**Hand-over after the visit: guide robot for museums**

The customer is the exhibition workshop of a group of regional museums. Its technicians assemble and maintain what goes on the floor. They want a self-driving guide robot with an upright touchscreen and a head that turns and nods towards visitors. It leads small groups, answers questions and spares the museums a second attendant.

- Volume: 20 a year. Parts and outside work: about €14,000 each.
- Size: up to 600 mm wide and 1,550 mm high. It must turn round in an 800 mm passage between showcases.
- Mass: up to 85 kg, so that two people can push it up a van ramp.
- Pace: at least 0.8 m/s.
- Floors: polished stone and parquet (grip down to 0.2), 5 mm sills, and 1:12 ramps with a grip of 0.4 or more. Dust and hair are everywhere.
- Supply: 24 V, 115 W on average, 8 hours a day.
- Existing docks: two sprung contacts 64 mm apart, 100 mm above the floor, with an infrared beacon. The hand chargers have GX16 plugs.
- Monitor, from their stock: 21.5 inch, 304 x 506 x 45 mm, four M4 on a 100 mm square, used upright. Everything to be touched must lie 400 to 1,200 mm above the floor.
- Head: at least 50° to each side, and a nod of at least 25° in all.
- Stability: it must not tip when tilted 10° in any direction.
- Safety: it must stop before a stair. Touching someone in front must end forward travel and press with no more than 50 N. Emergency stop to ISO 13850. Staff must be able to push the robot away with a flat battery.
- Service: the battery must come out with the robot standing on its wheels.

It should look like a finished exhibit, with no cables showing.

The designer's answer:

## What the floor and the visitors ask

I plan for 77 kg, or 755 N, with the centre of mass 375 mm up and 4 mm ahead of the origin (an estimate, to be weighed).

- Ramp: 755/12 = 63 N. Speeding up at 0.8 m/s² adds 62 N, and rolling about 15 N.
- Energy: 115 W x 8 h = 920 Wh. A 40 Ah pack holds 24 V x 40 Ah = 960 Wh, which leaves 4 % when new and falls short when aged. I take 55 Ah, about 3 kg heavier: 24 x 55 x 0.8 = 1,056 Wh when aged.
- Hands on the head: the robot itself tips at about 85 N there, so 100 N covers neck and masts.

## Turning in 800 mm without losing grip

| Layout | Result |
|---|---|
| Driven wheels at the rear, castors in front | The front corner swings at about 520 mm radius: too wide |
| Driven wheels amidships, four castors, all rigid | At a ramp's end the wheels hang 8 mm free |
| Driven wheels amidships, on rockers with the front castors | Chosen |

With the axle at x 20, the farthest corner swings at √(288² + 194²) = 347 mm, a 694 mm circle.

Each rocker pivots 110 mm ahead of its wheel and carries a front castor on its nose. Its ±3.5° lets the wheel move nearly 9 mm against the castors; a 1:12 ramp's end asks for 8. A spring behind the wheel is squeezed 17 mm at 5 N/mm, which gives 85 N. With about 150 N at the pivot and 35 N of the drive's own weight, a tyre carries (150 x 62 + 85 x 232)/172 + 35 = 204 N. Braking at 0.8 m/s² then needs a grip of 62/408 = 0.15 on the level, and 125/408 = 0.31 down a ramp.

The tyre's mid-plane lies 45 mm from the gearbox's face, over the two 6004 bearings (26 to 50 mm). The gearbox therefore turns the axle but doesn't carry the wheel.

## Weight low, battery out backward

The two drives reach to 11 mm from the centre line and fill the lowest level, so the battery lies on the deck above, between 140 and 254 mm. An 8 mm steel base plate puts more weight low down; the decks are aluminium to stay under 85 kg.

A welded frame would need a fixture and machining after welding. I stack laser-cut plates on turned posts instead, and stand two slotted 30 x 60 masts on the middle deck. Screen, electronics tray and panels bolt to their slots. At the feet, 100 N x 1.01 m makes 101 N m, or 50 N m a mast.

## A skin for twenty robots a year

An injection mould for the front shell alone would cost tens of thousands of euros. Spread over 100 robots, that is several hundred each for one piece. The cost aim rules it out.

| Pieces | Material | Process, and what it asks |
|---|---|---|
| Front shell, rear hatch | ABS, 4 mm | Vacuum formed, routed; fixings are bonded on |
| Side panels | ABS, 5 mm | Routed from sheet, so the sides are flat |
| Hip shell, shoulder cap, skirts, bumper, dock panel, head | PA12 | Nylon powder printing; ribs and sockets are built in |
| Base plate, bumper carrier, castor seats | S235 steel | Laser cut, zinc plated; flat |
| Decks, neck plate, tray | 6061 aluminium | Laser cut, drilled, tapped |
| Swing arms, pivot blocks, yoke | 6061 | Milled |
| Housings, hubs, neck shaft | 6061 | Turned; bearing seats in one chucking |
| Axles, pins | 303 stainless | Turned |
| Masts | 6063 profile | Sawn, tapped |
| Battery tray, strap, screen cradle | DC01 steel, 2 mm | Laser cut, bent |
| Neck sleeve, spring cups, spring block | Acetal | Turned or sawn |

## Touching someone in front

A pressure strip would be simpler, but gives only its own thickness to stop in. I make the skirt's nose and both corners one bumper with 10 mm of travel. It rides on a wide ball rail: 250 N at a corner, 246 mm out, makes 62 N m of yaw, about 70 with pitch, and the carriage bears 120. Two switches trip after 1.5 mm. From 0.1 m/s the robot stops in 0.1²/(2 x 0.8) = 6 mm of the remaining 8.5. The last 2 mm leave relays and drivers about 20 ms to react. The springs press with 24 N at most. The controller therefore creeps at 0.1 m/s within 0.5 m of anything in its path.

For stairs, two sensors look out through the lidar slot, 215 mm up and 12° down. They meet the floor about 1,050 mm ahead of the front castors' contact. Stopping from 1 m/s takes 625 mm, plus 100 for delay. Bumper switches and stair sensors act on the drivers' forward-enable inputs through relays, without firmware, and the robot can still back away.

The stop button opens a safety relay. At once it cuts the head servos and makes both drivers brake at 0.8 m/s²; after 1.5 s it cuts drive power and brake current. A spring-return key switch lifts the brakes from a small separate battery.

## A head with its leads inside

A servo on the neck's axis would block the way for the leads. I set it beside the neck and drive a hollow shaft through a 2:1 belt. The 22 mm bore passes a 9 x 7 mm plug. Tilt needs no such bore, so the same servo drives it directly.

| Axis | Needed | Available |
|---|---|---|
| Wheel | 140 N x 0.08 m / 2 = 5.6 N m | 6 rated, 14 peak |
| Pan | about 0.2 N m to start a 2 kg head, plus lead twist | 0.6 x 2 x 0.9 = 1.1 N m |
| Tilt | 2 kg, 25 mm off the axis: 0.5 N m to hold, more to start | 0.6 rated, 1.5 peak |

The tilt axis lies 1,298 mm up. With a neck 18 mm shorter, the head at full lift would come within about 10 mm of the shoulder. This one leaves 10 + 18 x cos 20° = 27 mm, and ISO 13854 asks 25 for a finger. The tilt stop lies 1° further on and takes about 1 mm more, so the gap must be measured on the first head.

On the neck, 100 N at the tilt axis makes 21 N m about the upper bearing. The bearings are 40 mm apart, so the lower one takes about 540 N and the upper one 640.

## Bought parts and wiring

Gearmotors with brakes, servos, castors, rail, battery, computers and sensors are bought. Most power climbs one mast and most data the other. The head's leads have free length below the neck for the twist, and the hatch's leads have slack so that it can stand beside the robot.

The hand charger's socket sits above the buttons in the hatch. Under the dock's contacts it would be 60 mm up, 340 too low to be touched. Its lead hangs free behind the middle deck, down to the battery.

## Building and opening it

1. On trestles: base plate, bumper, complete drives, posts.
2. Lower deck with rear castors; lidar and battery tray.
3. Middle deck with masts; electronics, screen, neck.
4. Skirts, battery, shells, head, and the hatch last.

To change the battery, hatch, hip shell, dock panel and battery stop come off (12 screws), and the pack slides out backward.

## Check against the brief

| Target | Verdict |
|---|---|
| 600 wide, 1,550 high | Met: 505, and about 1,423 with the head lifted |
| Turn in 800 mm | Met: 694 |
| 85 kg | 77 estimated, which leaves 8 for ballast and a wider stance; to be weighed |
| 0.8 m/s | Met: 120 rpm x π x 0.16 m = 1.0 m/s |
| Ramp and smooth floors | By calculation the tyres need a grip of 140/408 = 0.34 up the ramp and 77/408 = 0.19 on the level, close to the 0.2 there is; to be tested |
| 5 mm sill | Missed from a standstill on polished stone: the front castors, with 80 N each, need 2 x 80 x 0.64 = 103 N, and at a grip of 0.2 the tyres push with 82. It needs a run-up, whose speed and jolt must be worked out, then tested |
| Dust and hair | To be tested; the castors are open to hair and need cleaning. The fans draw air through open slots, which need a filter |
| 24 V, 115 W, 8 h | Met by calculation: the 55 Ah pack still gives 1,056 Wh when aged, and the day takes 920; to be tested |
| Dock, charger, monitor | Monitor met: the cradle and bezel take 304 x 506 x 45 mm on four M4, 100 mm square. The dock contacts are 64 mm apart and 100 up, but their faces lie about 16 mm ahead of the robot's rearmost point; the GX16 socket has two pins. The reach of the docks' springs and the chargers' pin count have to be asked |
| Touch height | Met: the screen at 574 to 1,043, the buttons at the back at 933 and 981, and the hand charger's socket at 1,002 |
| Head | Met: 60° each way, 30° of nod |
| 10° tilt | About 21° by the estimated centre of mass, less a few degrees of lean on the sprung rockers; to be tested |
| Stop before a stair | Straight ahead, 725 of 1,050 mm by calculation, and straight back from 0.2 m/s, 45 of 90; to be tested. Missed for a single step under 1,750 x sin 12° - 215 = 149 mm: the sensors' switching outputs stay on, so a stop from their distance signal has to be worked out. Missed for an edge beside the robot while it turns: no sensor looks there. Its map keeps it away from the edges that staff have marked, but drop sensors must still look out past its corners, far enough to stop the wheels before a castor reaches the edge |
| Front contact, 50 N | 24 N from 0.1 m/s if the drives react within 20 ms; to be tested. Missed above that speed if the sensors overlook someone, or if someone steps in nearer than the 0.72 m that slowing from 1 m/s takes; the pace near visitors must be worked out to suit, and a safety-rated laser scanner must replace the lidar, in a larger bay, and switch drivers with a safe speed limit, which the present ones lack |
| ISO 13850 | Missed: the only button is at the back, so the front needs another. Its place, within reach but clear of the moving head, and its wiring in series with the first have to be worked out, and the whole assessed |
| Pushing with a flat battery | Circuit provided; to be tested |
| Battery out on its wheels | Met: the pack is 190 mm wide, and the skirts leave 210 |
| No cables showing | Met: every lead runs inside |
| €14,000 | Not costed. Shells without injection moulds, laser-cut plates, stock profile and one servo type serve it |

Weak spots: about 100 N at 1.1 m tips the robot, so nobody may lean on it. Visitors will: a wider stance, though it crowds them, and low ballast must be sized for a leaning adult and tested. The back has no bumper, so it reverses at 0.2 m/s at most; it needs a pressure strip with enough give to stop in. Brakes that fell at full speed would pitch it forward, so in an emergency stop the drives brake first. From 1 m/s that takes 1/0.8 = 1.25 s and 625 mm, and a driver that fails to brake is cut off only after 1.5 s. This needs a test at full speed.

## Next

1. Work out and draw what is still missing: the wider stance with its ballast, the front stop button, the drop sensors at the corners, the safety-rated scanner with its drivers, the air filter, and the pressure strip at the back. The model that follows has none of them.
2. Repeat the sums for mass, wheel torque, turning, grip and tipping, and for neck and masts, which must bear more than 100 N once the robot no longer tips at 85. Cost the parts, with the safety-rated scanner and its drivers.
3. Release it only with all of them in and tested.

design.py (build123d, millimetres) builds the pieces and their assembly, and ends with product, the parts list, where each made piece names the folder of its shop programs. Part 1 of 5:

FILE: design.py
"""Museum guide robot: two driven wheels, four castors, a portrait touchscreen and a head that pans and nods.

x points forward (the screen's side), y to the robot's left, z up from the floor.
"""
import math
from bisect import bisect
from contextlib import contextmanager
from functools import cache

from build123d import *


# ---- Body skin
WALL = 4  # formed shells and skirt
THICK_WALL = 5  # side panels, hip shell and cap, which carry grooves
SEAM = 1  # gap between two shells
BOND = 0.1  # glue line
PLAY = 0.3  # round a cut or sintered piece in its opening
SKIRT_Z, SLOT_Z0, SLOT_Z1, SLOT_END_X = 30, 189, 212, -8  # skirt's hem; lidar slot
FRONT_X, FRONT_LEAN = 304, 14.5  # the front plane at the top of the slot
SIDE_Y, SIDE_TAPER, SIDE_LEAN = 221, 7, 2.5  # the side plane at x = 0 and the top of the slot
BACK_FULL = 0.56  # how full the round back is: 0.55 is an ellipse
BACK_ROWS = [(170, -316), (215, -317), (250, -311), (285, -298), (325, -283), (380, -269), (450, -260), (550, -251), (700, -240), (850, -231), (1000, -224), (1250, -213)]  # z, x of the back
TANGENT_ROWS = [(170, 0), (380, 0), (600, -18), (1250, -100)]  # z, x where the flat side runs into the back
SKIRT_ROWS = [(30, 9, 16, 22), (70, 5, 10, 11), (110, 2, 5, 5), (150, 0.5, 2, 1), (190, 0, 0, 0)]  # z, tuck of side, front and back
SKIRT_NOSE_X, SKIRT_CORNER, SKIRT_CREASE_X = 326, (308, 194), 249  # the bumper leads the front shell by more than its stroke
DOCK_Y = 105  # the seams beside the dock panel, between which the battery slides out
FACE_Y, CHAMFER = (183, 174), (57, 6)  # half width of the front face, and leg of its chamfer: below, above
STEP_W, STEP_H, LEDGE_W = 4, 7, 6
ROLL_V, ROLL_R, ROLL_ANGLE = 886, 80, 54  # where the front rolls into the shoulder, measured up its slope
BAND_X = 299  # the front ends in an upright band over the lidar slot
BROW_X, BROW_Z, BROW_R, BROW_SLOPE = 314, 235, 800, 15  # the band bulges over the lidar, under a crescent ledge
TOP_X, TOP_Z, TOP_SLOPE = 35, 1123, 20.5  # the shoulder's plane
RIM_W, RIM_H, RIM_STEP = 13, 18, 4
CROWN = [(60, 1113), (-90, 1174), (-240, 1226)]  # x, z of the shoulder's crown
FURROW, FURROW_W, FURROW_DEEP = [(22, 110), (-178, 86, 80)], 10, 2  # the U round the neck: x, y, corner radius of its outer edge
LOW_SEAM_X = 19
HATCH_LOW, HATCH_HIGH, HATCH_RISE = (32, 419, 14), (-48, 1029, 18), 21  # x, z, radius of the hatch's corners
HATCH_TOP = 1084  # the hatch's upper edge levels out at the back
CAP_SEAM = [(12, 1114), (-22, 1094), (-66, 1056)]
DARK_OUTER = [(-400, 294), (20, 277), (175, 279, 24), (5, 1081, 34), (-400, 1275)]
DARK_INNER = [(-400, 304), (20, 287), (162, 289, 14), (-4, 1073, 24), (-400, 1212)]
LIGHT_OUTER = [(-400, 403), (56, 403, 26), (-25, 1036, 40), (-400, 1180)]
LIGHT_INNER = [(-400, 413), (45, 413, 16), (-34, 1029, 30), (-400, 1169)]
GROOVE, TRIM_T = 2, 1.5
GUIDE_ENDS, GUIDE_W = [(44, 460), (-26, 998)], 8  # the lit length of the side channel
LIT_X = {"low": -87, "high": -70}  # where the rear light strips end
BEZEL_W, BEZEL_H, BEZEL_R, BEZEL_V, BEZEL_RIM = 286, 498, 4, 619, 7
BEZEL_PLAY = 0.7  # round the bezel in its window: room for paint and for the scatter of so long a sintered piece
OVAL_W, OVAL_H, OVAL_V, CLOTH_T = 312, 122, 286, 1
POD = [(52, 873, 3), (88, 912, 8), (86, 930, 5)]  # y, v, corner radius
POD_V, POD_EYES, POD_EYE_D, POD_RECESS, POD_RIB = 901, 42, 18, (84, 32), 5
NECK_X, NECK_D, NECK_GAP = -90, 56, 5

# ---- Head skin
HEAD_WALL = 3
FACE_AT, FACE_LEAN = (-7, 0, 1263), 19  # middle of the visor's lower edge
HEAD_ROWS = [(0, 108, -4, 155), (3, 112, -14, 160), (8, 115, -19, 163), (22, 117, -19, 166), (45, 116, -19, 166), (80, 110, -14, 163),
             (110, 98, -4, 156), (135, 81, 11, 145), (154, 59, 31, 130), (166, 36, 52, 114), (171, 14, 72, 96)]  # depth, half width, chin, crown
HEAD_SEAM, FACE_T = 40, 5  # depth of the seam behind the face, and thickness of the face
VISOR, VISOR_T = [(103, 1, 34), (104, 108, 68), (56, 150, 85)], 2  # u, v, corner radius
HEAD_CAMERA, HEAD_CAMERA_V, HEAD_CAMERA_OUT = (82, 25, 25), 143, 13
HEAD_LIGHT_V, HEAD_LIGHT_FROM, HEAD_CHANNEL_FROM = (80, 88), 92, 87  # the channel runs on past the strip, to a round end
NECK_SLOT_X, NECK_SLOT_Y = (-158, -36), 32  # the opening under the head, which a shroud closes; at the tilt's stops its ends stay 12 off the sleeve

# ---- Screws and sensors that show in the skin: x, z
PANEL_SCREWS = {"low": (216, 228), "high": (46, 1061)}
HATCH_SCREWS = {"low": (7, 436), "high": (-54, 988)}
SKIRT_SCREW, REAR_SCREW = (130, 162), (-114, 176)
SONAR_Z, CORNER_SONAR_Z, SONAR_PITCH, SONAR_D, SONAR_DEEP, REAR_SONAR_X = 155, 165, 23, 16, 13, -200
BEACON_Z, BEACON_D, BEACON_DEEP = 176, 5, 6  # port over the front sonar, for the dock's infrared beacon
REAR_BEACON_X = -312  # two more steer the robot backward onto the contacts

# ---- Standard parts
PITCH = {2: 0.4, 2.5: 0.45, 3: 0.5, 4: 0.7, 5: 0.8, 6: 1, 8: 1.25, 16: 1, 22: 1.5, 30: 1.5}
CLEAR = {2: 2.4, 2.5: 2.9, 3: 3.4, 4: 4.5, 5: 5.5, 6: 6.6, 8: 9}  # ISO 273
CAP_HEAD = {2: (3.8, 1.5), 2.5: (4.5, 2), 3: (5.5, 2.5), 4: (7, 3), 5: (8.5, 4), 6: (10, 5), 8: (13, 6)}  # ISO 4762: head, key
INSERT = {3: 5, 4: 8}  # length of the heat-set insert; its hole is 1 wider than the thread
PILOT = 2.3  # for a 2.9 thread-forming screw
KEY_W, KEY_L, KEY_SUNK = 5, 14, 3  # DIN 6885 A
SEAT_D = 42  # seat of the 6004 and 6806 bearings
CLIP_GROOVE, CLIP_SLOT, CLIP_T, CLIP_LUG = 44.5, 1.85, 1.75, 5.9  # DIN 472 circlip
SNAP_GROOVE, SNAP_SLOT, SNAP_T, SNAP_W = 43.2, 1.6, 1.5, 2.3  # SB 42 snap ring: it has no lugs, and leaves 38.6 clear
NUTS = {4: (7, 3.2), 6: (10, 5.2)}  # ISO 4032: across flats, height
WASHERS = {4: (12, 4.3, 1.6), 6: (18, 6.4, 1.6)}  # DIN 7349 and ISO 7093: outside, bore, thickness
DOWEL_D, DOWEL_PRESS, DOWEL_SLIP, SHORT_DOWEL, LONG_DOWEL = 6, 5.98, 6.02, 18, 35  # ISO 2338, and its reamed holes
SOCKET = (9, 7, 6)  # keyed socket of a motor or sensor with its plug in: wide, thick, high
TIGHT, SLIP, LEAD = 0.01, 0.03, 0.5  # k5 under a bearing; play of a slip fit; lead-in chamfer

# ---- Frame
BASE_Z, DECK_Z, MID_Z, NECK_PLATE_Z = (26, 34), (130, 138), (282, 288), (1034, 1040)  # underside, top
AXLE_X, WHEEL_D, WHEEL_W, TRACK = 20, 160, 40, 360
WHEEL_WELL = [(104, 152, 8), (-64, 152, 8)]
FRONT_CASTOR_X, REAR_CASTOR, CASTOR_ROOM = 212, (-174, 90), 56  # as far out as they swivel inside the skirt
BASE_NOSE = [(289, 30, 4), (254, 30, 8)]  # only a tongue runs on under the rail, so that a key reaches the bumper's screws from below
BASE_SIDE, BASE_TAIL = [(104, 214, 4), *WHEEL_WELL, (-64, 191, 4)], [(-240, 96, 4), (-271, 64, 80)]
BASE_BREAK = 0.4  # chamfer on the base plate's outline and open holes, which a hand meets under the skirt
DECK_OUTLINE = [(292, 60, 300), (276, 186, 10), (234, 228, 10), (104, 211, 4), *WHEEL_WELL, (-64, 186, 4), (-190, 156, 150), (-268, 70, 60)]
MID_OUTLINE = [(262, 176, 10), (202, 237, 8), (6, 213, 40), (-178, 151, 120), (-244, 76, 40)]  # its long edges back the side panels
NECK_PLATE_OUTLINE = [(22, 174, 6), (-112, 152, 60), (-172, 104, 80), (-198, 56, 30)]
DECK_WAYS = [(34, 116, (135, 0))]  # cable ways: size along x and y, centre
MID_WAYS = [(34, 130, (135, 0)), (24, 80, (-213, 0))]
NECK_PLATE_WAYS = [(24, 50, (-12, 0)), (20, 32, (-138, -56))]
EDGING_T, EDGING_LIP = 1, 2  # the strip that lines each cable way
POST_D, POST_THREAD = 20, 14
LOW_POSTS, HIGH_POSTS = [(143, 186), (102, 68), (-80, 132)], [(85, 122), (-126, 128)]  # left ones
MAST_X, MAST_Y, MAST_W, MAST_THREAD = -70, 120, 30, 18  # 30 x 60 profile, slot 8
MAST_SLOT, MAST_LIP = [(4.1, 0), (4.1, 2.2), (8, 2.2), (8, 4.5), (4, 9)], 2.2  # half a slot: across, depth
GUSSET, GUSSET_T, GUSSET_HOLE = 40, 4, 25
SKIRT_LUGS, DOCK_LUG, PEG_D, PEG_L = [(117, 203), (-80, 175)], (-256, 44), 6, 7  # their pegs drop into the base plate
DOCK_TAB, HIP_TABS, TAB_T = (-254, 56), [(-24, 183), (-224, 68)], 6
BRACKET_W, BRACKET_FACE, BRACKET_FOOT = 28, -3.8, (-43, 8)  # the skirt bracket's face and screws, from the skin
LINER_LEGS, LINER_T, LINER_WALL_X = [(262, 80), (122, 172)], 3, 205
CORNER_FEET = {"low": (204, 206), "high": (10, 162)}  # the front's corner blocks are screwed to the decks
CORNER_HOLES = {"low": 5, "high": 6}  # with play to set them; the low hole still backs its insert
CAP_POSTS = [(-15, 92), (-135, 92)]
LUG_Z, LUG_T = {"low": (424, 448), "high": (976, 1026)}, 7
FRAME_Z, RUNG_Z, STRUT_Z = (452, 972), (555, 660, 765, 870), 660  # the ribbed frame behind each side panel; a strut bolts it to the mast
RIB_T, RIB_H, RIB_FOOT, RIB_FOOT_T, RUNG_ROOT, LAP = 5, 22, 16, 4, 36, (12, 7)  # LAP: the rail's foot behind the hatch, and behind the panel
BATTEN_Z, BATTEN_L, BATTEN_FACE, BATTEN_T = 335, 570, 18, 10  # the ledge in the front shell, on which a side panel's front edge lies
HIP_TONGUE_X, HIP_TONGUE_Z, HIP_TONGUE_T = (6, 21.5), [(222, 276), (296, 412)], 3  # behind the side panel's lower rear edge

# ---- Castors
CASTOR_D, CASTOR_W, CASTOR_H, CASTOR_TRAIL = 63, 25, 85, 20
CASTOR_PLATE, CASTOR_HOLES, CASTOR_BLOCK, CASTOR_SEAT_T = (67, 77, 2.5), (51.5, 61.5), (70, 80), 8

# ---- Wheel drive, along its axis from the gearbox's face
DRIVE_Y, ARM_T, ARM_H = 135, 20, 66  # each arm is a rocker: the wheel behind its pivot, the front castor ahead of it
PIVOT_AHEAD, PIVOT_Z, PIVOT_D, BUSH_D, EYE_R = 110, 52, 12, 14, 12  # a low pivot, so that driving and braking change the wheel's load little
SPRING_BEHIND, SPRING_LUG, SWING = 60, (-24, -6), (-3.5, 3.5)  # the wheel drops or rises nearly 9 against the castors; the ends of a 1:12 ramp ask for 8
BUFFER, BUFFER_STUD, BUFFER_PLATE = (20, 16.8, 10), (6, 15), (18, 1.5)  # BUFFER: base, tip, height
BUFFER_REACH, BUFFER_Y, NOSE_THREAD = 105, 142, 12  # under the deck, ahead of the pivot and behind it
BLOCK_L, BLOCK_W, BLOCK_H, BLOCK_SLOT, BLOCK_FLOOR, BLOCK_HOLES = 45, 50, 32, 22.2, 4, (28, 36)
DOWEL_SLOT = (8, 6.05, 12)  # long, wide, deep: it points at the block's dowel hole, so the second dowel sets only the toe
GEAR_PILOT, GEAR_CIRCLE, GEAR_SHAFT, GEAR_SHAFT_L, GEAR_KEY_Z, RATIO = 50, 70, 14, 22, 13, 25
GEARBOX_L, MOTOR_L, BRAKE_L, ENCODER_L = 54, 38, 20, 12
DRIVE_SOCKETS = {"motor": (32, -31), "brake": (23, -13), "encoder": (19, -6)}  # radius, and place from that part's front
WHEEL_BEARING, WHEEL_BEARING_Z = (20, 42, 12), 26
HOUSING_D, HOUSING_FLANGE, HOUSING_FLANGE_T = 52, 84, 5
SOCKET_D, SOCKET_KEYWAY = 30, 11.7  # the axle's end that takes the gearbox's shaft and key
COLLAR_D, HUB_BORE, HUB_Z, HUB_KEY_Z, RIM_D, RIM_T = 26, 16, (54, 70), 61, 140, 6
SPRING_D, SPRING_WIRE, SPRING_COILS, SPRING_FREE = 25, 2.5, 7, 67  # 5 N/mm, 85 N: with its share of the pivot's load a tyre carries 200 N, and a castor 80
HUB_KEYWAY, HUB_WINDOW, AXLE_THREAD, TYRE_BORE = 10.3, 16, 16, 137
CUP_T, CUP_H = 3, 9

# ---- Bumper, low sensors, supply
BUMPER_TRAVEL, BUMPER_LEDGE_T, BUMPER_RIB, BUMPER_BOSS_H = 10, 3, 4, 14
BUMPER_SCREWS = [(288, 45), (288, 90), (266, 90)]  # left ones
RAIL_X, RAIL, RAIL_HOLES, RAIL_SINK = 218, (140, 42, 9.5), (120, 23), 4.5  # wide miniature ball rail, size 15
CARRIAGE_X, CARRIAGE, CARRIAGE_HOLES, CARRIAGE_THREAD = 236, (73.8, 60, 16), (35, 45), 4.5  # it bears 120 N m; 250 N at a corner make 70
CARRIER_T, CARRIER_BAR, CARRIER_WING, TANG = 6, (258, 296, 100), (171, 190, 66), (31, 7)  # bar and wing: from x, to x, half width
BUMPER_SPRING_Y, REST_PIN_Y = 42, 60
SPRING_BLOCK_X, SPRING_BLOCK, SPRING_BLOCK_HOLES, TANG_BORE = 132, (15, 110, 34), 36, 11
BUMPER_SPRING_D, BUMPER_SPRING_WIRE, BUMPER_SPRING_COILS, BUMPER_SPRING_FREE = 14, 1, 7, 32  # both together 11 N at rest, 24 N pressed
SWITCH, SWITCH_GAP, SWITCH_HOLES = (30, 18, 30), 0.5, 14  # it lets go of the carrier at 2, after 1.5 of the stroke
DROP_X, DROP_HOLES, DROP_H = -244, 37, 13  # looks straight down, 90 behind the rear castors when reversing
STAIR_AT, STAIR_DIP, STAIR_SPLAY = (250, 56, 215), 12, 12  # looks out through the lidar slot, at the floor 1050 ahead of the front castors
STAIR_SENSOR, STAIR_HOLES = (16, 30, 15), 40
LIDAR_X, LIDAR_Z, LIDAR, LIDAR_HOLES, LIDAR_PLATE_T = 240, 153, (50, 70), 40, 3
LIDAR_FEET, LIDAR_SOCKETS, LIDAR_SOCKET_Z = [(20, 36), (20, -36), (-40, 0)], (12, -12), 14
BATTERY_X, BATTERY, SHEET = -40, (250, 190, 114), 2
PACK_SOCKETS = {"load": (-10, 222), "switch": (-30, 222), "data": (30, 222), "charger": (9, 206), "left contact": (20, 206), "right contact": (-20, 206)}  # y, z
CORES = {6: 5, 4: 4.5, 2.5: 3.6, 1.5: 3, 0.25: 1.5}  # mm2 of copper: diameter of the core
STRAP_W, STRAP_HOLES, STRAP_PLAY, TRAY_LIP = 50, (28, 224), 1, 15
BATTERY_STOP, BATTERY_STOP_SCREW = (76, 44), (-254, 24)  # wide, high; its screws lie behind the middle deck
FOAM_W, FOAM_T, FOAM_GAP, GASKET_W = 30, 3, 2, 6  # pads and gasket are squeezed by a third
CONTACT_X, CONTACT_Y, CONTACT_Z, CONTACT, CONTACT_HOLES, DOCK_PAD_T = -297, 32, 100, (44, 30, 4), 24, 8
CONTACT_SINK, CONTACT_HEAD, CONTACT_SLEEVE_D = 9, 8.96, 8  # CONTACT_HEAD: ISO 10642 M4
TERMINAL_T, TERMINAL_L, TERMINAL_RISE = 0.8, 18.3, 2  # crimp ring terminal M4
CHARGER_AT, CHARGER_BACK = (37, 57), 12  # GX16 socket for a hand charger, on the service panel's floor

# ---- Electronics
TRAY_Z, TRAY_T, LANE = (452, 915), 4, 22  # LANE: the cables run so far off the tray
SADDLE, SADDLE_Z, SADDLE_HOLES, SADDLE_FLOOR, SADDLE_TUNNEL, TIE = (35, 12, 20), (550, 697, 844), 20, 5, (13, 16), (4.8, 1.3)
UNITS = {"Motor driver": (110, 70, 34), "Converter": (70, 58, 32), "Computer": (115, 150, 54), "Fuse block": (100, 50, 36),
         "Safety relay": (99, 23, 95), "Contactor": (50, 42, 58), "Brake battery": (64, 44, 36),
         "Router": (76, 56, 25), "Amplifier": (76, 54, 22)}  # between the ears, across, high
EAR, EAR_T = 10, 2
HUB_X, HUB_BOARD, HUB_HOLES, HUB_LIFT = 52, (100, 170, 1.6), [(90, 160), (64, 48)], 8
HUB_FRONT_PLUGS = ["right fan", "right stair", "right sonar", "right bumper", "front sonar", "left bumper", "left sonar", "left stair", "left fan"]
HUB_REAR_PLUGS = ["supply", "hip light", "stop", "rear right sonar", "rear drop", "rear sonar", "rear left sonar", "host", "servos"]
HUB_LEFT_PLUGS = ["rear right beacon", "rear left beacon", "left driver", "battery", "left light"]
HUB_RIGHT_PLUGS = ["collar light", "head light", "right driver", "right light", "front beacon"]
HUB_PLUG_X, HUB_PLUG_PITCH, HUB_END_Y, HUB_END_PITCH = 43, 16, 77, 14
COUPLER = (26, 10, 9)  # parts a light's lead where its shell comes off
SCREEN, SCREEN_SUNK, GLASS_T, VESA = (304, 506, 45), 10, 3, 100  # 21.5 inch open frame, VESA 100
CRADLE_H, CRADLE_BOLT_Z, CRADLE_PIN_Z = 240, (720, 860), 745  # the cradle hangs on a dowel in each mast, which sets the screen's height
SPEAKER_U, SPEAKER, SPEAKER_HOLES, BAFFLE_DEEP = 88, 77, 62, 14
FAN_AT, FAN, FAN_HOLES = (208, 115), (80, 25), 71.5
CHEST_CAMERA, CHEST_CAMERA_HOLES, POD_DEEP = (90, 24, 22), 104, 20
SERVICE_X, SERVICE_Z, SERVICE, SERVICE_T, SERVICE_RIM = -206, 945, (110, 150, 16), 3, 5
STOP_V, STOP_BLOCKS, STOP_DEEP, BUTTONS = 36, (10, 0, -10), 47, {"Power switch": (32, -12), "Reset button": (0, -12)}
RELEASE_AT, RELEASE_DEEP, RELEASE_TERMINALS = (-32, -12), 45, 30  # the key switch that lifts the brakes
PANEL_HOLE, PANEL_NOTCH = 22.3, (3.2, 13)  # IEC 60947-5-1

# ---- Neck and head
SHAFT_D, SHAFT_BORE, SHAFT_Z, SHAFT_SHOULDER, SHAFT_COLLAR = 30, 22, (1022, 1262), 34, 38
NECK_BEARING, NECK_BEARING_Z = (30, 42, 7), (1040, 1080)
NECK_HOUSING_D, NECK_HOUSING_Z, NECK_FLANGE, NECK_FLANGE_T, NECK_CIRCLE, NECK_PILOT = 64, (1035, 1093), 84, 6, 73, 50
LOCKNUT, NUT_SPACER_H = (45, 10.7), 6  # GUK M30 x 1.5
PULLEY_Z, PULLEY_TEETH, BELT_PITCH, BELT_TEETH, BELT_W = 1101, (60, 30), 3, 100, 9  # HTD 3M
PULLEY_HUB_L, PULLEY_FACE, PULLEY_FLANGE = 7.5, 10.3, 1.2
STOP_R, STOP_ANGLE, FINGER_Z, STOP_PIN_SUNK = 27, 78, 1096.5, 11  # the finger meets the pins at 65 degrees
FLAT_DEEP, SLEEVE_Z, SLEEVE_SCREW_Z = 1, (1124, 1244), (1132, 1146)
SERVO, SERVO_NOSE, SERVO_HOLES, SERVO_HOLES_AT = (28.5, 46.5, 34), 11.25, (22, 40), (0, 12)
HORN_D, HORN_T, HORN_CIRCLE, HORN_PILOT, SERVO_STAND, SERVO_FEET = 20, 2, 16, (8, 2), 18, 92
SERVO_SOCKETS = (-3, 9)
STUB_D, STUB_L, STUB_FLANGE_T, STUB_FLAT, HORN_HOLE = 8, 27, 4, (7, 15), 2.2
STUB_BEARING, BRIDGE_W, BRIDGE_T, SPIGOT, TENSION_SLOT = (6, 19, 6), 30, 8, (10, 1.5), 15  # a 626 in a bridge takes the belt's pull
BRIDGE_SEAT, BRIDGE_LIP = 18.99, 16  # 19 K7: the outer ring is lightly pressed in against the lip
STUB_JOURNAL, STUB_FLOAT = 5.99, 1  # g6: the stub slides in the inner ring, with its shoulder clear of it, as the servo holds it endwise
TILT_Z, YOKE_W, YOKE_GAP, YOKE_ARM, YOKE_Z, YOKE_TOP = 1298, 44, 84, 7, (1244, 1264), 1336  # high enough to leave a finger 25 between the lifted head and the shoulder
TILT_STOP_R, TILT_STOP_LEAN, TILT_STOP = 25, 30, (8, 10)  # a sleeve on each arm of the yoke; its slot in the head bracket ends 1 degree past the range
SHROUD_W, SHROUD_T, SHROUD_Z, SHROUD_ARCS = 61, 2, 1225, [(79, 58), (84, -67)]  # radius about the tilt axis and end angle from below: front, rear
SHROUD_HOLES, SHROUD_EAR, SHROUD_THREAD, KEY_HOLE = 76, (14, 3), 10, 5  # KEY_HOLE: the way to the yoke's set screws
TILT_BEARING, CHEEK_Y, YOKE_SCREW_Z = (8, 16, 5), 54, (1250, 1258)
SHAFT_FLATS = [(1102, 1150), (1246, 1264)]  # for the set screws of pulley, sleeve and yoke
DISPLAY, DISPLAY_V, DISPLAY_WINDOW, DISPLAY_HOLES = (165, 100, 15), 65, (156, 88), (70, 60)  # 7 inch
WEB_V, FACE_BOSSES, HEAD_BOSSES = (3, 130), [(38, 9), (36, 123)], [(63, 6), (63, 124)]
HEAD_SCREW_HOLE, HEAD_BOSS_SOCKET = 3.6, 11  # ISO 273 coarse for M3, and the socket of a boss: room for the scatter of two sintered, painted halves
HEAD_CAMERA_HOLES, MIC_AT, MIC_D, MIC_CIRCLE, MIC_HOLES = 45, (148, -84), 56, 44, 28  # MIC_AT: v, w
MIC_CAPSULE, MIC_PORT = (6, 4), 4  # a tube leads from each capsule to its port
PAN, TILT = (-60, 60), (-10, 20)


# ================================================================ Helpers

UP, DOWN, FORE, AFT, LEFT, RIGHT = (0, 0, 1), (0, 0, -1), (1, 0, 0), (-1, 0, 0), (0, 1, 0), (0, -1, 0)
SIDES = {1: "left", -1: "right"}
CUT, KEEP = Mode.SUBTRACT, Mode.INTERSECT


def sin(degrees):
    return math.sin(math.radians(degrees))


def cos(degrees):
    return math.cos(math.radians(degrees))


def tan(degrees):
    return math.tan(math.radians(degrees))


def both_y(points):
    """Points (x, y, ...) and their twins across y = 0, in the order of an outline."""
    return [*points, *((p[0], -p[1], *p[2:]) for p in points[::-1])]


def both_x(points):
    return [*points, *((-p[0], *p[1:]) for p in points[::-1])]


def grid(wide, high, at=(0, 0)):
    return [(at[0] + i * wide / 2, at[1] + j * high / 2) for i, j in ((1, 1), (-1, 1), (-1, -1), (1, -1))]


def circle(diameter, count, start=0, at=(0, 0)):
    return [(at[0] + diameter / 2 * cos(start + k * 360 / count), at[1] + diameter / 2 * sin(start + k * 360 / count)) for k in range(count)]


def outline(points):
    """The face inside corners (x, y) or (x, y, radius)."""
    spots, corners = [Vector(p[0], p[1]) for p in points], []
    if sum(a.cross(b).Z for a, b in zip(spots, spots[1:] + spots[:1])) < 0:
        return outline(points[::-1])
    for k, point in enumerate(points):
        here = spots[k]
        if len(point) < 3 or not point[2]:
            corners.append([here])
            continue
        back, on = (spots[k - 1] - here).normalized(), (spots[(k + 1) % len(spots)] - here).normalized()
        half = back.get_angle(on) / 2
        reach = point[2] / tan(half)
        corners.append([here + back * reach, here + (back + on).normalized() * (point[2] / sin(half) - point[2]), here + on * reach])
    edges = []
    for corner, following in zip(corners, corners[1:] + corners[:1]):
        if len(corner) == 3:
            edges.append(Edge.make_three_point_arc(*corner))
        if (following[0] - corner[-1]).length > 1e-6:
            edges.append(Edge.make_line(corner[-1], following[0]))
    return Face(Wire(edges))


def prism(plane, points, start, end):
    """An outline on a plane, drawn out from start to end along its normal."""
    return Solid.extrude(plane.offset(start) * outline(points), plane.z_dir * (end - start))


def across(points):
    """An outline (x, z), drawn out through the robot's whole width."""
    return prism(Plane.XZ, points, -400, 400)


def block(xs, ys, zs, mode=Mode.ADD, on=Plane.XY, radius=0):
    add(prism(on, [(xs[i], ys[j], radius) for i, j in ((0, 0), (1, 0), (1, 1), (0, 1))], *zs), mode=mode)


def rod(at, way, diameter, length, mode=Mode.ADD):
    add(Solid.make_cylinder(diameter / 2, length, Plane(origin=at, z_dir=way)), mode=mode)


def rods(points, diameter, start, end, mode=Mode.ADD, on=Plane.XY):
    add([Solid.make_cylinder(diameter / 2, abs(end - start), Plane(spot(on, *p[:2], min(start, end)), on.x_dir, on.z_dir)) for p in points], mode=mode)


def bores(points, diameter, start, end, on=Plane.XY):
    rods(points, diameter, start, end, CUT, on)


def turned(profile):
    """Revolves corners (radius, z) about z."""
    revolve(Plane.XZ * outline(profile), Axis.Z)


def stadium(length, width, at=(0, 0)):
    return [(*corner, min(length, width) / 2) for corner in grid(length, width, at)]


def hexagon(flats, start, end, mode=Mode.ADD):
    add(prism(Plane.XY, circle(flats / cos(30), 6), start, end), mode=mode)


def bent(plane, line, thickness, start, end):
    """Sheet along a middle line with square corners, bent to an inner radius of one thickness."""
    spots, faces = [Vector(*p) for p in line], ([], [])
    ways = [(b - a).normalized() for a, b in zip(spots, spots[1:])]
    for here, before, after in zip(spots, ways[:1] + ways, ways + ways[-1:]):
        turn = round(before.cross(after).Z)
        out = Vector(UP).cross(before + after if turn else before) * (thickness / 2)
        for face, side in zip(faces, (1, -1)):
            face.append((*tuple(here + out * side)[:2], abs(turn) * thickness * (1.5 - turn * side / 2)))
    add(prism(plane, faces[0] + faces[1][::-1], start, end))


def pitch_radius(teeth):
    return teeth * BELT_PITCH / (2 * math.pi)


def level(z, x=0, y=0, turn=0):
    """A level plane, turned about z."""
    return Plane((x, y, z), (cos(turn), sin(turn), 0), UP)


def spot(plane, u, v, w=0):
    return plane.from_local_coords((u, v, w))


def curve(rows, at, column=1):
    """A smooth value between rows (place, value, ...), which never overshoots them."""
    places, values = [r[0] for r in rows], [r[column] for r in rows]
    rates = [(values[k + 1] - values[k]) / (places[k + 1] - places[k]) for k in range(len(rows) - 1)]
    slopes = [rates[0], *(2 * p * q / (p + q) if p * q > 0 else 0 for p, q in zip(rates, rates[1:])), rates[-1]]
    k = min(max(bisect(places, at) - 1, 0), len(rows) - 2)
    step = places[k + 1] - places[k]
    t = (at - places[k]) / step
    return (1 + 2 * t) * (1 - t) ** 2 * values[k] + t * (1 - t) ** 2 * step * slopes[k] + t * t * (3 - 2 * t) * values[k + 1] + t * t * (t - 1) * step * slopes[k + 1]


# ================================================================ The skin, from which the shells are cut

FRONT = Plane((FRONT_X, 0, SLOT_Z1), LEFT, (cos(FRONT_LEAN), 0, sin(FRONT_LEAN)))  # u to the left, v up the slope
FACE = Plane(FACE_AT, LEFT, (cos(FACE_LEAN), 0, sin(FACE_LEAN)))
SIDE = {s: Plane((0, s * SIDE_Y, SLOT_Z1), (-s, -tan(SIDE_TAPER), 0), (-tan(SIDE_TAPER), s, tan(SIDE_LEAN))) for s in SIDES}
FRONT_END_V = ROLL_V + ROLL_R * sin(ROLL_ANGLE)


def side_y(x, z):
    return SIDE_Y + x * tan(SIDE_TAPER) - (z - SLOT_Z1) * tan(SIDE_LEAN)


def on_side(points):
    """Corners (x, z, ...) as they lie in the flat of the right side panel."""
    return [(*tuple(SIDE[-1].to_local_coords(Vector(p[0], -side_y(*p[:2]), p[1])))[:2], *p[2:]) for p in points]


def back_point(t, x0, y0, back):
    """The left half of the round back: t runs from 0 at (x0, y0), where it leaves the side, to 1 in the middle."""
    start, end, corner = Vector(x0, y0), Vector(back, 0), Vector(back, y0 - (x0 - back) * tan(SIDE_TAPER))
    poles = [start, start + (corner - start) * BACK_FULL, end + (corner - end) * BACK_FULL, end]
    return sum((p * w for p, w in zip(poles, ((1 - t) ** 3, 3 * t * (1 - t) ** 2, 3 * t * t * (1 - t), t ** 3))), Vector())


def hull_point(t, z):
    x0 = curve(TANGENT_ROWS, z)
    return back_point(t, x0, side_y(x0, z), curve(BACK_ROWS, z)) + Vector(0, 0, z)


def skirt_point(t, z):
    return back_point(t, 0, side_y(0, SLOT_Z0) - curve(SKIRT_ROWS, z, 1), curve(BACK_ROWS, SLOT_Z0) + curve(SKIRT_ROWS, z, 3)) + Vector(0, 0, z)


def normal(surface, t, z):
    return (surface(t + 0.001, z) - surface(t - 0.001, z)).cross(surface(t, z + 1) - surface(t, z - 1)).normalized()


def sunk(surface, t, z, depth):
    """The point at the same height that lies depth under the surface."""
    out = normal(surface, t, z)
    level = Vector(out.X, out.Y)
    return surface(t, z) - level * (depth / level.length ** 2)


def tangent_plane(surface, x, z, side=1):
    """The plane that touches the round back at x and z."""
    t = min((k / 500 for k in range(501)), key=lambda t: abs(surface(t, z).X - x))
    at, out = surface(t, z), normal(surface, t, z)
    out = Vector(out.X, side * out.Y, out.Z)
    return Plane((at.X, side * at.Y, z), Vector(UP).cross(out), out)


def flipped(point):
    return Vector(point.X, -point.Y, point.Z)


def back_edge(left):
    """The round back through points of its left half."""
    points = left + [flipped(p) for p in left[-2::-1]]
    return Edge.make_spline(points, parameters=list(range(len(points))))


def horseshoe(left, tip):
    return Wire([Edge.make_line(tip, left[0]), back_edge(left), Edge.make_line(flipped(left[0]), flipped(tip)), Edge.make_line(flipped(tip), tip)])


@cache
def hull(depth, z0, z1):
    """Sides and back between two heights, depth under the skin."""
    rings, tip_x = [], 80 + depth
    for z in (z0 + (z1 - z0) * k / 9 for k in range(10)):
        left = [sunk(hull_point, k / 10, z, depth) for k in range(11)]
        rings.append(horseshoe(left, left[0] + Vector(1, tan(SIDE_TAPER)) * (tip_x - left[0].X)))
    return Solid.make_loft(rings)


def shoulder_ring(below, depth):
    """The hull's outline, depth under the skin, in a plane that lies below the shoulder's."""
    left, tip_x = [], 70 + depth

    def height(x):
        return TOP_Z + (TOP_X - x) * tan(TOP_SLOPE) - below

    for k in range(11):
        point = Vector()
        for _ in range(8):
            point = sunk(hull_point, k / 10, height(point.X), depth)
        left.append(Vector(point.X, point.Y, height(point.X)))
    return horseshoe(left, Vector(tip_x, side_y(tip_x, height(tip_x)) - depth / cos(SIDE_TAPER), height(tip_x)))


@cache
def shoulder_wall(depth, below):
    """The hull under the shoulder, depth under the skin."""
    return Solid.make_loft([shoulder_ring(b, depth) for b in (170 + depth, 95, below)])


def under_crown(depth):
    a, b, c = (Vector(x, 400, z - depth) for x, z in CROWN)
    low = Vector(0, 0, -150)
    return Solid.extrude(Face(Wire([Edge.make_three_point_arc(a, b, c), Edge.make_line(c, c + low), Edge.make_line(c + low, a + low), Edge.make_line(a + low, a)])), (0, -800, 0))


@cache
def shoulder():
    """The cap's outer body: wall, rounded rim, and the crown that stands on it."""
    rim = Solid.make_loft([shoulder_ring(RIM_STEP + RIM_H * (1 - sin(a) / sin(75)), RIM_W * (1 - cos(a)) / (1 - cos(75))) for a in range(0, 76, 15)])
    crown = Solid.extrude(Face(shoulder_ring(RIM_STEP + 2, RIM_W + 1)), (0, 0, 20)) & under_crown(0)
    return shoulder_wall(0, RIM_STEP + RIM_H).fuse(rim, crown)


def skirt_corners(z, depth):
    """Crease, front corner and nose of the skirt's left half."""
    side, front = curve(SKIRT_ROWS, z, 1) + depth, curve(SKIRT_ROWS, z, 2) + depth
    crease_x = SKIRT_CREASE_X - 0.4 * front
    return Vector(crease_x, side_y(crease_x, SLOT_Z0) - side, z), Vector(SKIRT_CORNER[0] - front, SKIRT_CORNER[1] + 0.6 * front - side, z), Vector(SKIRT_NOSE_X - front, 0, z)


@cache
def skirt(depth):
    rings = []
    for z in range(SKIRT_Z - 10, SLOT_Z0 + 12, 36):
        left = [sunk(skirt_point, k / 10, z, depth) for k in range(11)]
        crease, corner, nose = skirt_corners(z, depth)
        lines = [(corner, crease), (crease, left[0])]
        rings.append(Wire([*(Edge.make_line(a, b) for a, b in lines), back_edge(left), *(Edge.make_line(flipped(b), flipped(a)) for a, b in lines[::-1]),
                           Edge.make_three_point_arc(flipped(corner), nose, corner)]))
    return Solid.make_loft(rings)


def front_section(v, depth):
    """Face, step, ledge and chamfer of the front, depth under the skin, in the front's own frame."""
    half, riser = FACE_Y[0] + (FACE_Y[1] - FACE_Y[0]) * v / ROLL_V, math.degrees(math.atan2(STEP_H, STEP_W))
    shift, ledge, deep = depth * tan(riser / 2), half + STEP_W + LEDGE_W - depth * tan(45 / 2), ROLL_R - 2
    corners = [(half - shift, -depth, 2 * WALL - depth), (half + STEP_W - shift, -STEP_H - depth, 3 + depth), (ledge, -STEP_H - depth, 2 * WALL - depth),
               (ledge + deep - STEP_H - depth, -deep)]
    return Plane.XZ.offset(-v) * outline(both_x(corners))


@cache
def front(depth):
    """The front's body with its roll, band and brow, in its own frame."""
    slope = Solid.make_loft([front_section(v, depth).outer_wire() for v in (-30, ROLL_V)], ruled=True)
    roll = Solid.revolve(front_section(ROLL_V, depth), 85, Axis((0, ROLL_V, -ROLL_R), AFT))
    own, nose, top, deep = FRONT.location.inverse(), BROW_R - depth, BROW_Z - depth * tan(45 - BROW_SLOPE / 2), 30
    section = [(nose - deep, SLOT_Z0), (nose, SLOT_Z0), (nose, top, 2 * WALL - depth), (nose - deep, top + deep * tan(BROW_SLOPE))]
    brow = Pos(BROW_X - BROW_R, 0) * Solid.revolve(Rot(0, 0, -12) * (Plane.XZ * outline(section)), 24, Axis.Z)
    return slope.split(Plane(own * Plane.YZ.offset(BAND_X - depth).location), Keep.BOTTOM).fuse(roll, own * brow)


def front_edge():
    """Points (u, v, w) along the left trim of the front, where its chamfer meets the side."""
    low = STEP_H + CHAMFER[0]
    points = [(FACE_Y[0] + STEP_W + LEDGE_W + CHAMFER[0], low * tan(FRONT_LEAN), -low)]
    for k in range(5):
        leg, angle = CHAMFER[1] * (1 - k / 4), ROLL_ANGLE * k / 4
        radius = ROLL_R - STEP_H - leg
        points.append((FACE_Y[1] + STEP_W + LEDGE_W + leg, ROLL_V + radius * sin(angle), radius * cos(angle) - ROLL_R))
    return points


def front_trim():
    edge = front_edge()
    return both_x([(FACE_Y[0], 0), edge[0][:2], edge[1][:2], (edge[-1][0], FRONT_END_V)])


def hatch_edge(gap=0):
    """The hatch from the side, grown by a gap."""
    (x0, z0, r0), (x1, z1, r1) = HATCH_LOW, HATCH_HIGH
    knee = (x1 + gap - (HATCH_TOP - z1) / tan(HATCH_RISE), HATCH_TOP + gap, 60)
    return [(-400, z0 - gap), (x0 + gap, z0 - gap, r0 + gap), (x1 + gap, z1 + gap, r1 + gap), knee, (-400, HATCH_TOP + gap)]


def side_outline():
    """The side panel from the side: it lies behind the front's cut edge, and round the hatch."""
    behind, edge, points = WALL / sin(45) + SEAM, front_edge(), []
    for k, (u, v, w) in enumerate(edge):
        angle = ROLL_ANGLE * max(k - 1, 0) / 4
        point = spot(FRONT, u, v - behind * sin(angle), w - behind * cos(angle))
        points.append((point.X, point.Z if k else SLOT_Z1))
    low, high = hatch_edge(SEAM)[1:3]
    end_x = CAP_SEAM[-1][0]
    return [(LOW_SEAM_X, SLOT_Z1), *points, *CAP_SEAM, (end_x, high[1] + (high[0] - end_x) * tan(HATCH_RISE)), high, low, (LOW_SEAM_X - 4, low[1])]


def head_ring(half, chin, crown, flat=1.0):
    """The head's outline: an arch over a chin that is flat (1) or round (0)."""
    waist = chin + (crown - chin) * (0.5 - 0.2 * flat)
    points = []
    for k in range(32):
        angle = -90 + k * 360 / 32
        high, power = (crown - waist, 2 + 0.45 * flat) if sin(angle) > 0 else (waist - chin, 2 + 3 * flat)
        reach = (abs(cos(angle)) ** power + abs(sin(angle)) ** power) ** (-1 / power)
        points.append(Vector(half * reach * cos(angle), waist + high * reach * sin(angle)))
    return Wire([Edge.make_spline(points, periodic=True, parameters=list(range(33)))])


@cache
def head(depth):
    """The head's body in the face's frame, depth under the skin."""
    rows, run = [], 0
    for k, row in enumerate(HEAD_ROWS):
        run += math.dist(row[:2], HEAD_ROWS[max(k - 1, 0)][:2])
        rows.append((run, *row))
    rings = []
    for k in range(27):
        at = run * (k / 26) ** 1.4
        back, *sizes = (curve(rows, at, c) for c in range(1, 5))
        rates = [(curve(rows, at + 0.1, c) - curve(rows, at - 0.1, c)) for c in range(1, 5)]
        if depth and not depth < back < HEAD_ROWS[-1][0] - depth:
            continue
        sizes = [size + way * depth * math.hypot(1, rate / rates[0]) for size, way, rate in zip(sizes, (-1, 1, -1), rates[1:])]
        rings.append(Pos(0, 0, -back) * head_ring(*sizes, flat=(1 - back / HEAD_ROWS[-1][0]) ** 1.2))
    return Solid.make_loft(rings)


# ================================================================ Where things lie

AXLE_Z = WHEEL_D / 2
ARM_Y = DRIVE_Y + ARM_T / 2
PIVOT_X, SPRING_X = AXLE_X + PIVOT_AHEAD, AXLE_X - SPRING_BEHIND
SPRING_Z = (AXLE_Z + SPRING_LUG[1] + CUP_T, DECK_Z[0] - CUP_T)
CASTORS = {"front": (FRONT_CASTOR_X, ARM_Y + CASTOR_HOLES[1] / 2), "rear": REAR_CASTOR}  # left ones; the front one's inner screws go into the arm's nose
NOSE_Z = CASTOR_H + CASTOR_SEAT_T
MAST_BACK, MAST_FRONT, MAST_OUT, MAST_L = MAST_X - MAST_W, MAST_X + MAST_W, MAST_Y + MAST_W / 2, NECK_PLATE_Z[0] - MID_Z[1]
STRUT_BOLT_X = MAST_X - MAST_W / 2
BELT_RUN = (BELT_TEETH - sum(PULLEY_TEETH) / 2) * BELT_PITCH
BELT_SPAN = (BELT_RUN + math.sqrt(BELT_RUN ** 2 - 8 * pitch_radius(PULLEY_TEETH[0] - PULLEY_TEETH[1]) ** 2)) / 4
SERVO_X, SERVO_Z = NECK_X - BELT_SPAN, NECK_PLATE_Z[1] + SERVO_STAND + SERVO[2]
SCREEN_BACK, WEB_W = -SCREEN_SUNK - SCREEN[2], -FACE_T - DISPLAY[2]
BEZEL_BACK = FOAM_GAP - SCREEN_SUNK - PLAY
CARRIER_Z = BASE_Z[1] + CARRIAGE[2]
BUMPER_Z, SWITCH_X = CARRIER_Z + CARRIER_T / 2, CARRIER_WING[1] + SWITCH_GAP + SWITCH[0] / 2
BUMPER_SPRING_X = (SPRING_BLOCK_X + SPRING_BLOCK[0], CARRIER_WING[0])
BRIDGE_Z = SERVO_Z + HORN_T + STUB_L + STUB_FLOAT
BATTERY_BACK = BATTERY_X - BATTERY[0] / 2
POSTS = {"Lower post": DECK_Z[0] - BASE_Z[1], "Upper post": MID_Z[0] - DECK_Z[1], "Bridge post": BRIDGE_Z - NECK_PLATE_Z[1] - SHEET + SPIGOT[1]}

DRIVE = {s: Plane((AXLE_X, s * DRIVE_Y, AXLE_Z), UP, (0, s, 0)) for s in SIDES}
NECK = level(0, NECK_X)
PAN_SERVO = level(SERVO_Z, SERVO_X)
TILT_SERVO = Plane((NECK_X, YOKE_GAP / 2, TILT_Z), AFT, LEFT)
TILT_IDLER = Plane((NECK_X, -YOKE_GAP / 2 - YOKE_ARM + TILT_BEARING[2], TILT_Z), FORE, RIGHT)
TILT_STOPS = [Plane((NECK_X + TILT_STOP_R * sin(TILT_STOP_LEAN), s * (YOKE_GAP / 2 + YOKE_ARM), TILT_Z + TILT_STOP_R * cos(TILT_STOP_LEAN)), FORE, (0, s, 0)) for s in SIDES]
TRAY = Plane((MAST_BACK, 0, 0), RIGHT, AFT)  # u to the right, v up
STRUTS = {s: Plane((STRUT_BOLT_X, s * MAST_OUT, STRUT_Z), UP, (0, s, 0)) for s in SIDES}
SERVICE_FLOOR = Plane((SERVICE_X, 0, SERVICE_Z), RIGHT, AFT)
DOCK = Plane((CONTACT_X, 0, CONTACT_Z), RIGHT, AFT)
MIC = Plane((0, *MIC_AT), FORE, RIGHT)  # in the face's frame, looking down
HUB = level(MID_Z[1] + HUB_LIFT, HUB_X)
CHARGER = Plane(spot(SERVICE_FLOOR, *CHARGER_AT), RIGHT, AFT)
DROP = level(BASE_Z[1], DROP_X, 0, 90)
SWITCHES = {s: level(BASE_Z[1], SWITCH_X, s * BUMPER_SPRING_Y) for s in SIDES}
STAIRS = {s: Plane(level(STAIR_AT[2], STAIR_AT[0], s * STAIR_AT[1], s * STAIR_SPLAY).location * Rot(0, STAIR_DIP, 0)) for s in SIDES}  # x along the beam
MOTORS = {s: Plane(DRIVE[s].origin, (0, 0, s), DRIVE[s].z_dir) for s in SIDES}  # their sockets face forward
COUPLERS = {"hip": level(MID_Z[1], -45, -155, 180), "collar": Plane((NECK_PLATE_WAYS[0][2][0], -50, NECK_PLATE_Z[0]), LEFT, DOWN),
            "head": Plane(spot(FACE, 0, 108, WEB_W - SHEET), LEFT, -FACE.z_dir)}


def on_tray(u, v, turn=0):
    return Plane(spot(TRAY, u, v, TRAY_T), TRAY.y_dir if turn else TRAY.x_dir, AFT)


UNIT_PLACES = {"Motor driver": [level(MID_Z[1], 85, 164), level(MID_Z[1], 85, -164, 180)], "Fuse block": [level(MID_Z[1], -165, 0, 90)],
               "Safety relay": [level(MID_Z[1], -70, -15)], "Contactor": [level(MID_Z[1], -70, -68)], "Brake battery": [level(MID_Z[1], -70, 30)],
               "Converter": [on_tray(u, 502, 90) for u in (70, 0, -70)], "Computer": [on_tray(0, v, 90) for v in (625, 770)],
               "Router": [on_tray(-52, 880)], "Amplifier": [on_tray(52, 880)]}
DECK_UNITS, TRAY_UNITS = list(UNIT_PLACES)[:5], list(UNIT_PLACES)[5:]
HUB_PLUGS = {name: (way * HUB_PLUG_X, (k - 4) * HUB_PLUG_PITCH) for way, names in ((1, HUB_FRONT_PLUGS), (-1, HUB_REAR_PLUGS)) for k, name in enumerate(names)}
HUB_PLUGS |= {name: ((k - 2) * HUB_END_PITCH, way * HUB_END_Y) for way, names in ((1, HUB_LEFT_PLUGS), (-1, HUB_RIGHT_PLUGS)) for k, name in enumerate(names)}


def pair(apart, at=(0, 0)):
    return circle(apart, 2, 0, at)


def ear_holes(unit):
    length, width, _ = UNITS[unit]
    return grid(length + EAR, width - 16) if width > 60 else pair(length + EAR)


def seen_from(plane, place, points):
    """Points (u, v) of one plane in the coordinates of a parallel one."""
    return [tuple(plane.to_local_coords(spot(place, *p)))[:2] for p in points]


def side_seat(point, side):
    """The plane of the side at (x, z)."""
    return Plane((point[0], side * side_y(*point), point[1]), SIDE[side].x_dir, SIDE[side].z_dir)


def skirt_seat(side):
    x, z = SKIRT_SCREW
    return Plane((x, side * (side_y(x, SLOT_Z0) - 1), z), UP, (-sin(SIDE_TAPER), side * cos(SIDE_TAPER), 0))


def rear_seat(side):
    """The upright plane under the skirt's rear screw."""
    skin = tangent_plane(skirt_point, *REAR_SCREW, side)
    return Plane(skin.origin, skin.x_dir, skin.x_dir.cross(Vector(UP))).offset(-0.5)


def sonar_planes():
    (crease, corner, _), nose = skirt_corners(CORNER_SONAR_Z, 0), skirt_corners(SONAR_Z, 0)[2]
    middle, out = (crease + corner) / 2, (crease - corner).cross(Vector(UP))
    planes = {"front": Plane(nose, LEFT, FORE), "left": Plane(middle, Vector(UP).cross(out), out),
              "right": Plane(flipped(middle), Vector(UP).cross(flipped(out)), flipped(out)), "rear": Plane(skirt_point(1, SONAR_Z), RIGHT, AFT).offset(-1)}
    return planes | {f"rear {name}": tangent_plane(skirt_point, REAR_SONAR_X, CORNER_SONAR_Z, s).offset(-1) for s, name in SIDES.items()}


def chamfer_plane():
    """The skin of the front's left chamfer."""
    low, high = (Vector(p) for p in front_edge()[:2])
    return Plane(FRONT.location * Plane(origin=low, z_dir=Vector(1, 0, -1).cross(high - low)).location)


def batten_plane(side):
    """The foot of the line in which the backs of chamfer and side panel meet, with z up along it and y outward."""
    backs = chamfer_plane().offset(-WALL - BOND), SIDE[1].offset(-THICK_WALL)
    foot, out, along = backs[0].intersect(backs[1]).intersect(level(BATTEN_Z)), backs[0].z_dir + backs[1].z_dir, backs[0].z_dir.cross(backs[1].z_dir)
    foot, out, along = (v if side > 0 else flipped(v) for v in (foot, out, along))
    return Plane(foot, out.cross(along), along)


def guide_plane(side):
    """The middle of a side's light guide, with x up along it."""
    low, high = (side_seat(p, side).origin for p in GUIDE_ENDS)
    return Plane((low + high) / 2, high - low, SIDE[side].z_dir)


SONARS = sonar_planes()
BEACONS = {"front": Plane(skirt_corners(BEACON_Z, 0)[2], LEFT, FORE)} | {f"rear {name}": tangent_plane(skirt_point, REAR_BEACON_X, BEACON_Z, s) for s, name in SIDES.items()}
REAR_SEATS = {s: rear_seat(s) for s in SIDES}
BRACKETS = {s: Plane((seat.origin.X, seat.origin.Y, DECK_Z[1]), seat.z_dir, UP) for s, seat in REAR_SEATS.items()}

BRACKET_SCREWS = [p for place in BRACKETS.values() for p in seen_from(Plane.XY, place, both_y([BRACKET_FOOT]))]
GUIDE_L = round(math.dist(*GUIDE_ENDS))
MAST_SCREWS = both_y(pair(MAST_W, (MAST_X, MAST_Y)))
PIVOT_SCREWS, PIVOT_DOWELS = ([p for s in SIDES for p in grid(*BLOCK_HOLES, (PIVOT_X, s * ARM_Y))[k::2]] for k in (0, 1))
BASE_SCREWS = both_y(LOW_POSTS) + PIVOT_SCREWS
BLOCK_DOWEL_HOLE, BLOCK_DOWEL_SLOT = grid(*BLOCK_HOLES)[1::2]
BUFFERS = [p for s in SIDES for p in pair(2 * BUFFER_REACH, (PIVOT_X, s * BUFFER_Y))]
CASTOR_SCREWS = [p for at in both_y([REAR_CASTOR]) for p in grid(*CASTOR_HOLES, at)]
SEAT_OUTER, SEAT_INNER = grid(*CASTOR_HOLES)[:2], grid(*CASTOR_HOLES)[2:]
RAIL_SCREWS, CARRIAGE_SCREWS = grid(*RAIL_HOLES, (RAIL_X, 0)), grid(*CARRIAGE_HOLES, (CARRIAGE_X, 0))
REST_PINS = both_y([(CARRIER_WING[1] + DOWEL_D / 2, REST_PIN_Y)])
SPRING_BLOCK_SCREWS = circle(SPRING_BLOCK_HOLES, 2, 90, (SPRING_BLOCK_X + SPRING_BLOCK[0] / 2, 0))
SWITCH_SCREWS = both_y(pair(SWITCH_HOLES, (SWITCH_X, BUMPER_SPRING_Y)))
DROP_SCREWS = seen_from(Plane.XY, DROP, pair(DROP_HOLES))
STAIR_SCREWS, STAIR_SEAT = both_y([(-STAIR_SENSOR[0] / 2, STAIR_HOLES / 2)]), STAIR_SENSOR[2] / 2 - EAR_T
LIDAR_SCREWS = [(LIDAR_X + x, y) for x, y in LIDAR_FEET]
STRAP_SCREWS = grid(*STRAP_HOLES, (BATTERY_X, 0))
FAN_SCREWS = both_y(grid(FAN_HOLES, FAN_HOLES, FAN_AT)[::2])
GUSSET_SCREWS = both_y([(MAST_FRONT + GUSSET_HOLE, MAST_Y)])
TRAY_BOLTS = both_x([(MAST_Y, TRAY_Z[0] + 30), (MAST_Y, TRAY_Z[1] - 20)])
HUB_SCREWS = [p for size in HUB_HOLES for p in grid(*size)]
NECK_SCREWS = circle(NECK_CIRCLE, 4, 45, (NECK_X, 0))
SERVO_SCREWS = grid(*SERVO_HOLES, SERVO_HOLES_AT)
BRIDGE_POSTS = circle(SERVO_FEET, 2, 90, SERVO_HOLES_AT)  # from the pan servo's axis
HORN_SCREWS, SHROUD_SCREWS = circle(HORN_CIRCLE, 4, 45), circle(SHROUD_HOLES, 2, 90)
MIC_PORTS = circle(MIC_CIRCLE, 6, 30)
CONTACT_SCREWS = both_x(pair(CONTACT_HOLES, (CONTACT_Y, 0)))
CONTACT_STUDS = CONTACT_SCREWS[1:3]  # the inner screws take the leads, between two nuts
SADDLES = both_x([(MAST_OUT - SADDLE[0] / 2, z) for z in SADDLE_Z])
SADDLE_SCREWS = [p for at in SADDLES for p in pair(SADDLE_HOLES, at)]
EDGINGS = {f"{deck} {end} edging": (way, span) for deck, ways, span in (("Lower deck", DECK_WAYS, DECK_Z), ("Middle deck", MID_WAYS, MID_Z), ("Neck plate", NECK_PLATE_WAYS, NECK_PLATE_Z))
           for end, way in zip(("front", "rear"), ways)}
STOP_PINS = both_y([(STOP_R * cos(STOP_ANGLE), STOP_R * sin(STOP_ANGLE))])

TRAY_END, STRAP_LEG, SERVO_LEG = (BATTERY[0] + SHEET) / 2, (BATTERY[1] + SHEET + STRAP_PLAY) / 2, SERVO[1] / 2 + 8
STOP_LEG = BATTERY_BACK - FOAM_GAP - SHEET / 2
CRADLE_BOLTS = [FRONT.to_local_coords(Vector(MAST_X + MAST_W / 2, 0, z)) for z in CRADLE_BOLT_Z]
TILT_AXIS = FACE.to_local_coords(Vector(NECK_X, 0, TILT_Z))
FOLDS = {  # bent sheet: the plane of its section, and the section's middle line
    "Battery tray": (Plane.XZ, [(TRAY_END, TRAY_LIP), (TRAY_END, SHEET / 2), (-BATTERY[0] / 2, SHEET / 2)]),
    "Battery stop": (Plane.XZ, [(STOP_LEG, BATTERY_STOP[1]), (STOP_LEG, SHEET / 2), (BATTERY_STOP_SCREW[0] - 9, SHEET / 2)]),
    "Battery strap": (Plane.YZ, both_x([(STRAP_HOLES[1] / 2 + 9, SHEET / 2), (STRAP_LEG, SHEET / 2), (STRAP_LEG, BATTERY[2] + FOAM_GAP + SHEET / 2)])),
    "Screen cradle": (Plane.XZ, both_x([(MAST_OUT + SHEET / 2, CRADLE_BOLTS[0].Z - 35), (MAST_OUT + SHEET / 2, SCREEN_BACK - SHEET / 2)])),
    "Servo bracket": (Plane((0, SERVO_HOLES_AT[1], 0), LEFT, FORE), both_x([((SERVO_FEET + POST_D) / 2, SHEET / 2), (SERVO_LEG, SHEET / 2), (SERVO_LEG, SERVO_STAND - SHEET / 2)])),
    "Head bracket": (Plane.XZ, both_x([(CHEEK_Y + SHEET / 2, TILT_AXIS.Z - 16), (CHEEK_Y + SHEET / 2, WEB_W - SHEET / 2)])),
}
PLATE_TAPS = {  # thickness, and the tapped holes by size
    "Base plate": (BASE_Z[1] - BASE_Z[0], {3: SWITCH_SCREWS + DROP_SCREWS, 4: RAIL_SCREWS, 5: SPRING_BLOCK_SCREWS}),
    "Lower deck": (DECK_Z[1] - DECK_Z[0], {4: LIDAR_SCREWS + BRACKET_SCREWS + both_y([*LINER_LEGS, DOCK_TAB]),
                                           5: STRAP_SCREWS + both_y([(SPRING_X, ARM_Y), BATTERY_STOP_SCREW]), 6: CASTOR_SCREWS}),
    "Castor seat": (CASTOR_SEAT_T, {6: SEAT_OUTER}),
    "Middle deck": (MID_Z[1] - MID_Z[0], {3: seen_from(Plane.XY, HUB, HUB_SCREWS) + [p for u in DECK_UNITS for place in UNIT_PLACES[u] for p in seen_from(Plane.XY, place, ear_holes(u))],
                                          4: FAN_SCREWS + both_y(HIP_TABS), 6: GUSSET_SCREWS}),
    "Neck plate": (NECK_PLATE_Z[1] - NECK_PLATE_Z[0], {4: NECK_SCREWS + both_y([CORNER_FEET["high"]])}),
    "Electronics tray": (TRAY_T, {3: [p for u in TRAY_UNITS for place in UNIT_PLACES[u] for p in seen_from(TRAY, place, ear_holes(u))] + SADDLE_SCREWS}),
}
TAPS = {name: [(size, (*p, thick), DOWN, thick) for size, points in holes.items() for p in points] for name, (thick, holes) in PLATE_TAPS.items()}
TAPS |= {  # size, mouth, direction, depth
    "Mast": [(8, (*p, z), way, MAST_THREAD) for p in pair(MAST_W) for z, way in ((0, UP), (MAST_L, DOWN))],
    "Swing arm": [(5, (-SPRING_BEHIND, SPRING_LUG[1], 0), RIGHT, SPRING_LUG[1] - SPRING_LUG[0])],
    "Neck sleeve": [(4, (-NECK_D / 2, 0, z), FORE, (NECK_D - SHAFT_D) / 2 + 1) for z in SLEEVE_SCREW_Z],
    "Yoke": [*((4, (-YOKE_W / 2, 0, z), FORE, (YOKE_W - SHAFT_D) / 2 + 1) for z in YOKE_SCREW_Z),
             *((4, tuple(NECK.to_local_coords(stop.origin)), tuple(-stop.z_dir), YOKE_ARM) for stop in TILT_STOPS)],
}
BLIND_TAPS = {
    "Swing arm": [(6, (*p, 0), LEFT, NOSE_THREAD) for p in pair(CASTOR_HOLES[0], (FRONT_CASTOR_X - AXLE_X, NOSE_Z - AXLE_Z))],
    "Pivot block": [(6, (*p, 0), UP, POST_THREAD) for p in grid(*BLOCK_HOLES)[::2]],
    "Yoke": [(4, (*p, YOKE_Z[0]), UP, SHROUD_THREAD) for p in SHROUD_SCREWS],
}


def tap_holes(name):
    add([Solid.make_cylinder(size / 2, depth, Plane(origin=at, z_dir=way)) for size, at, way, depth in TAPS[name]], mode=CUT)
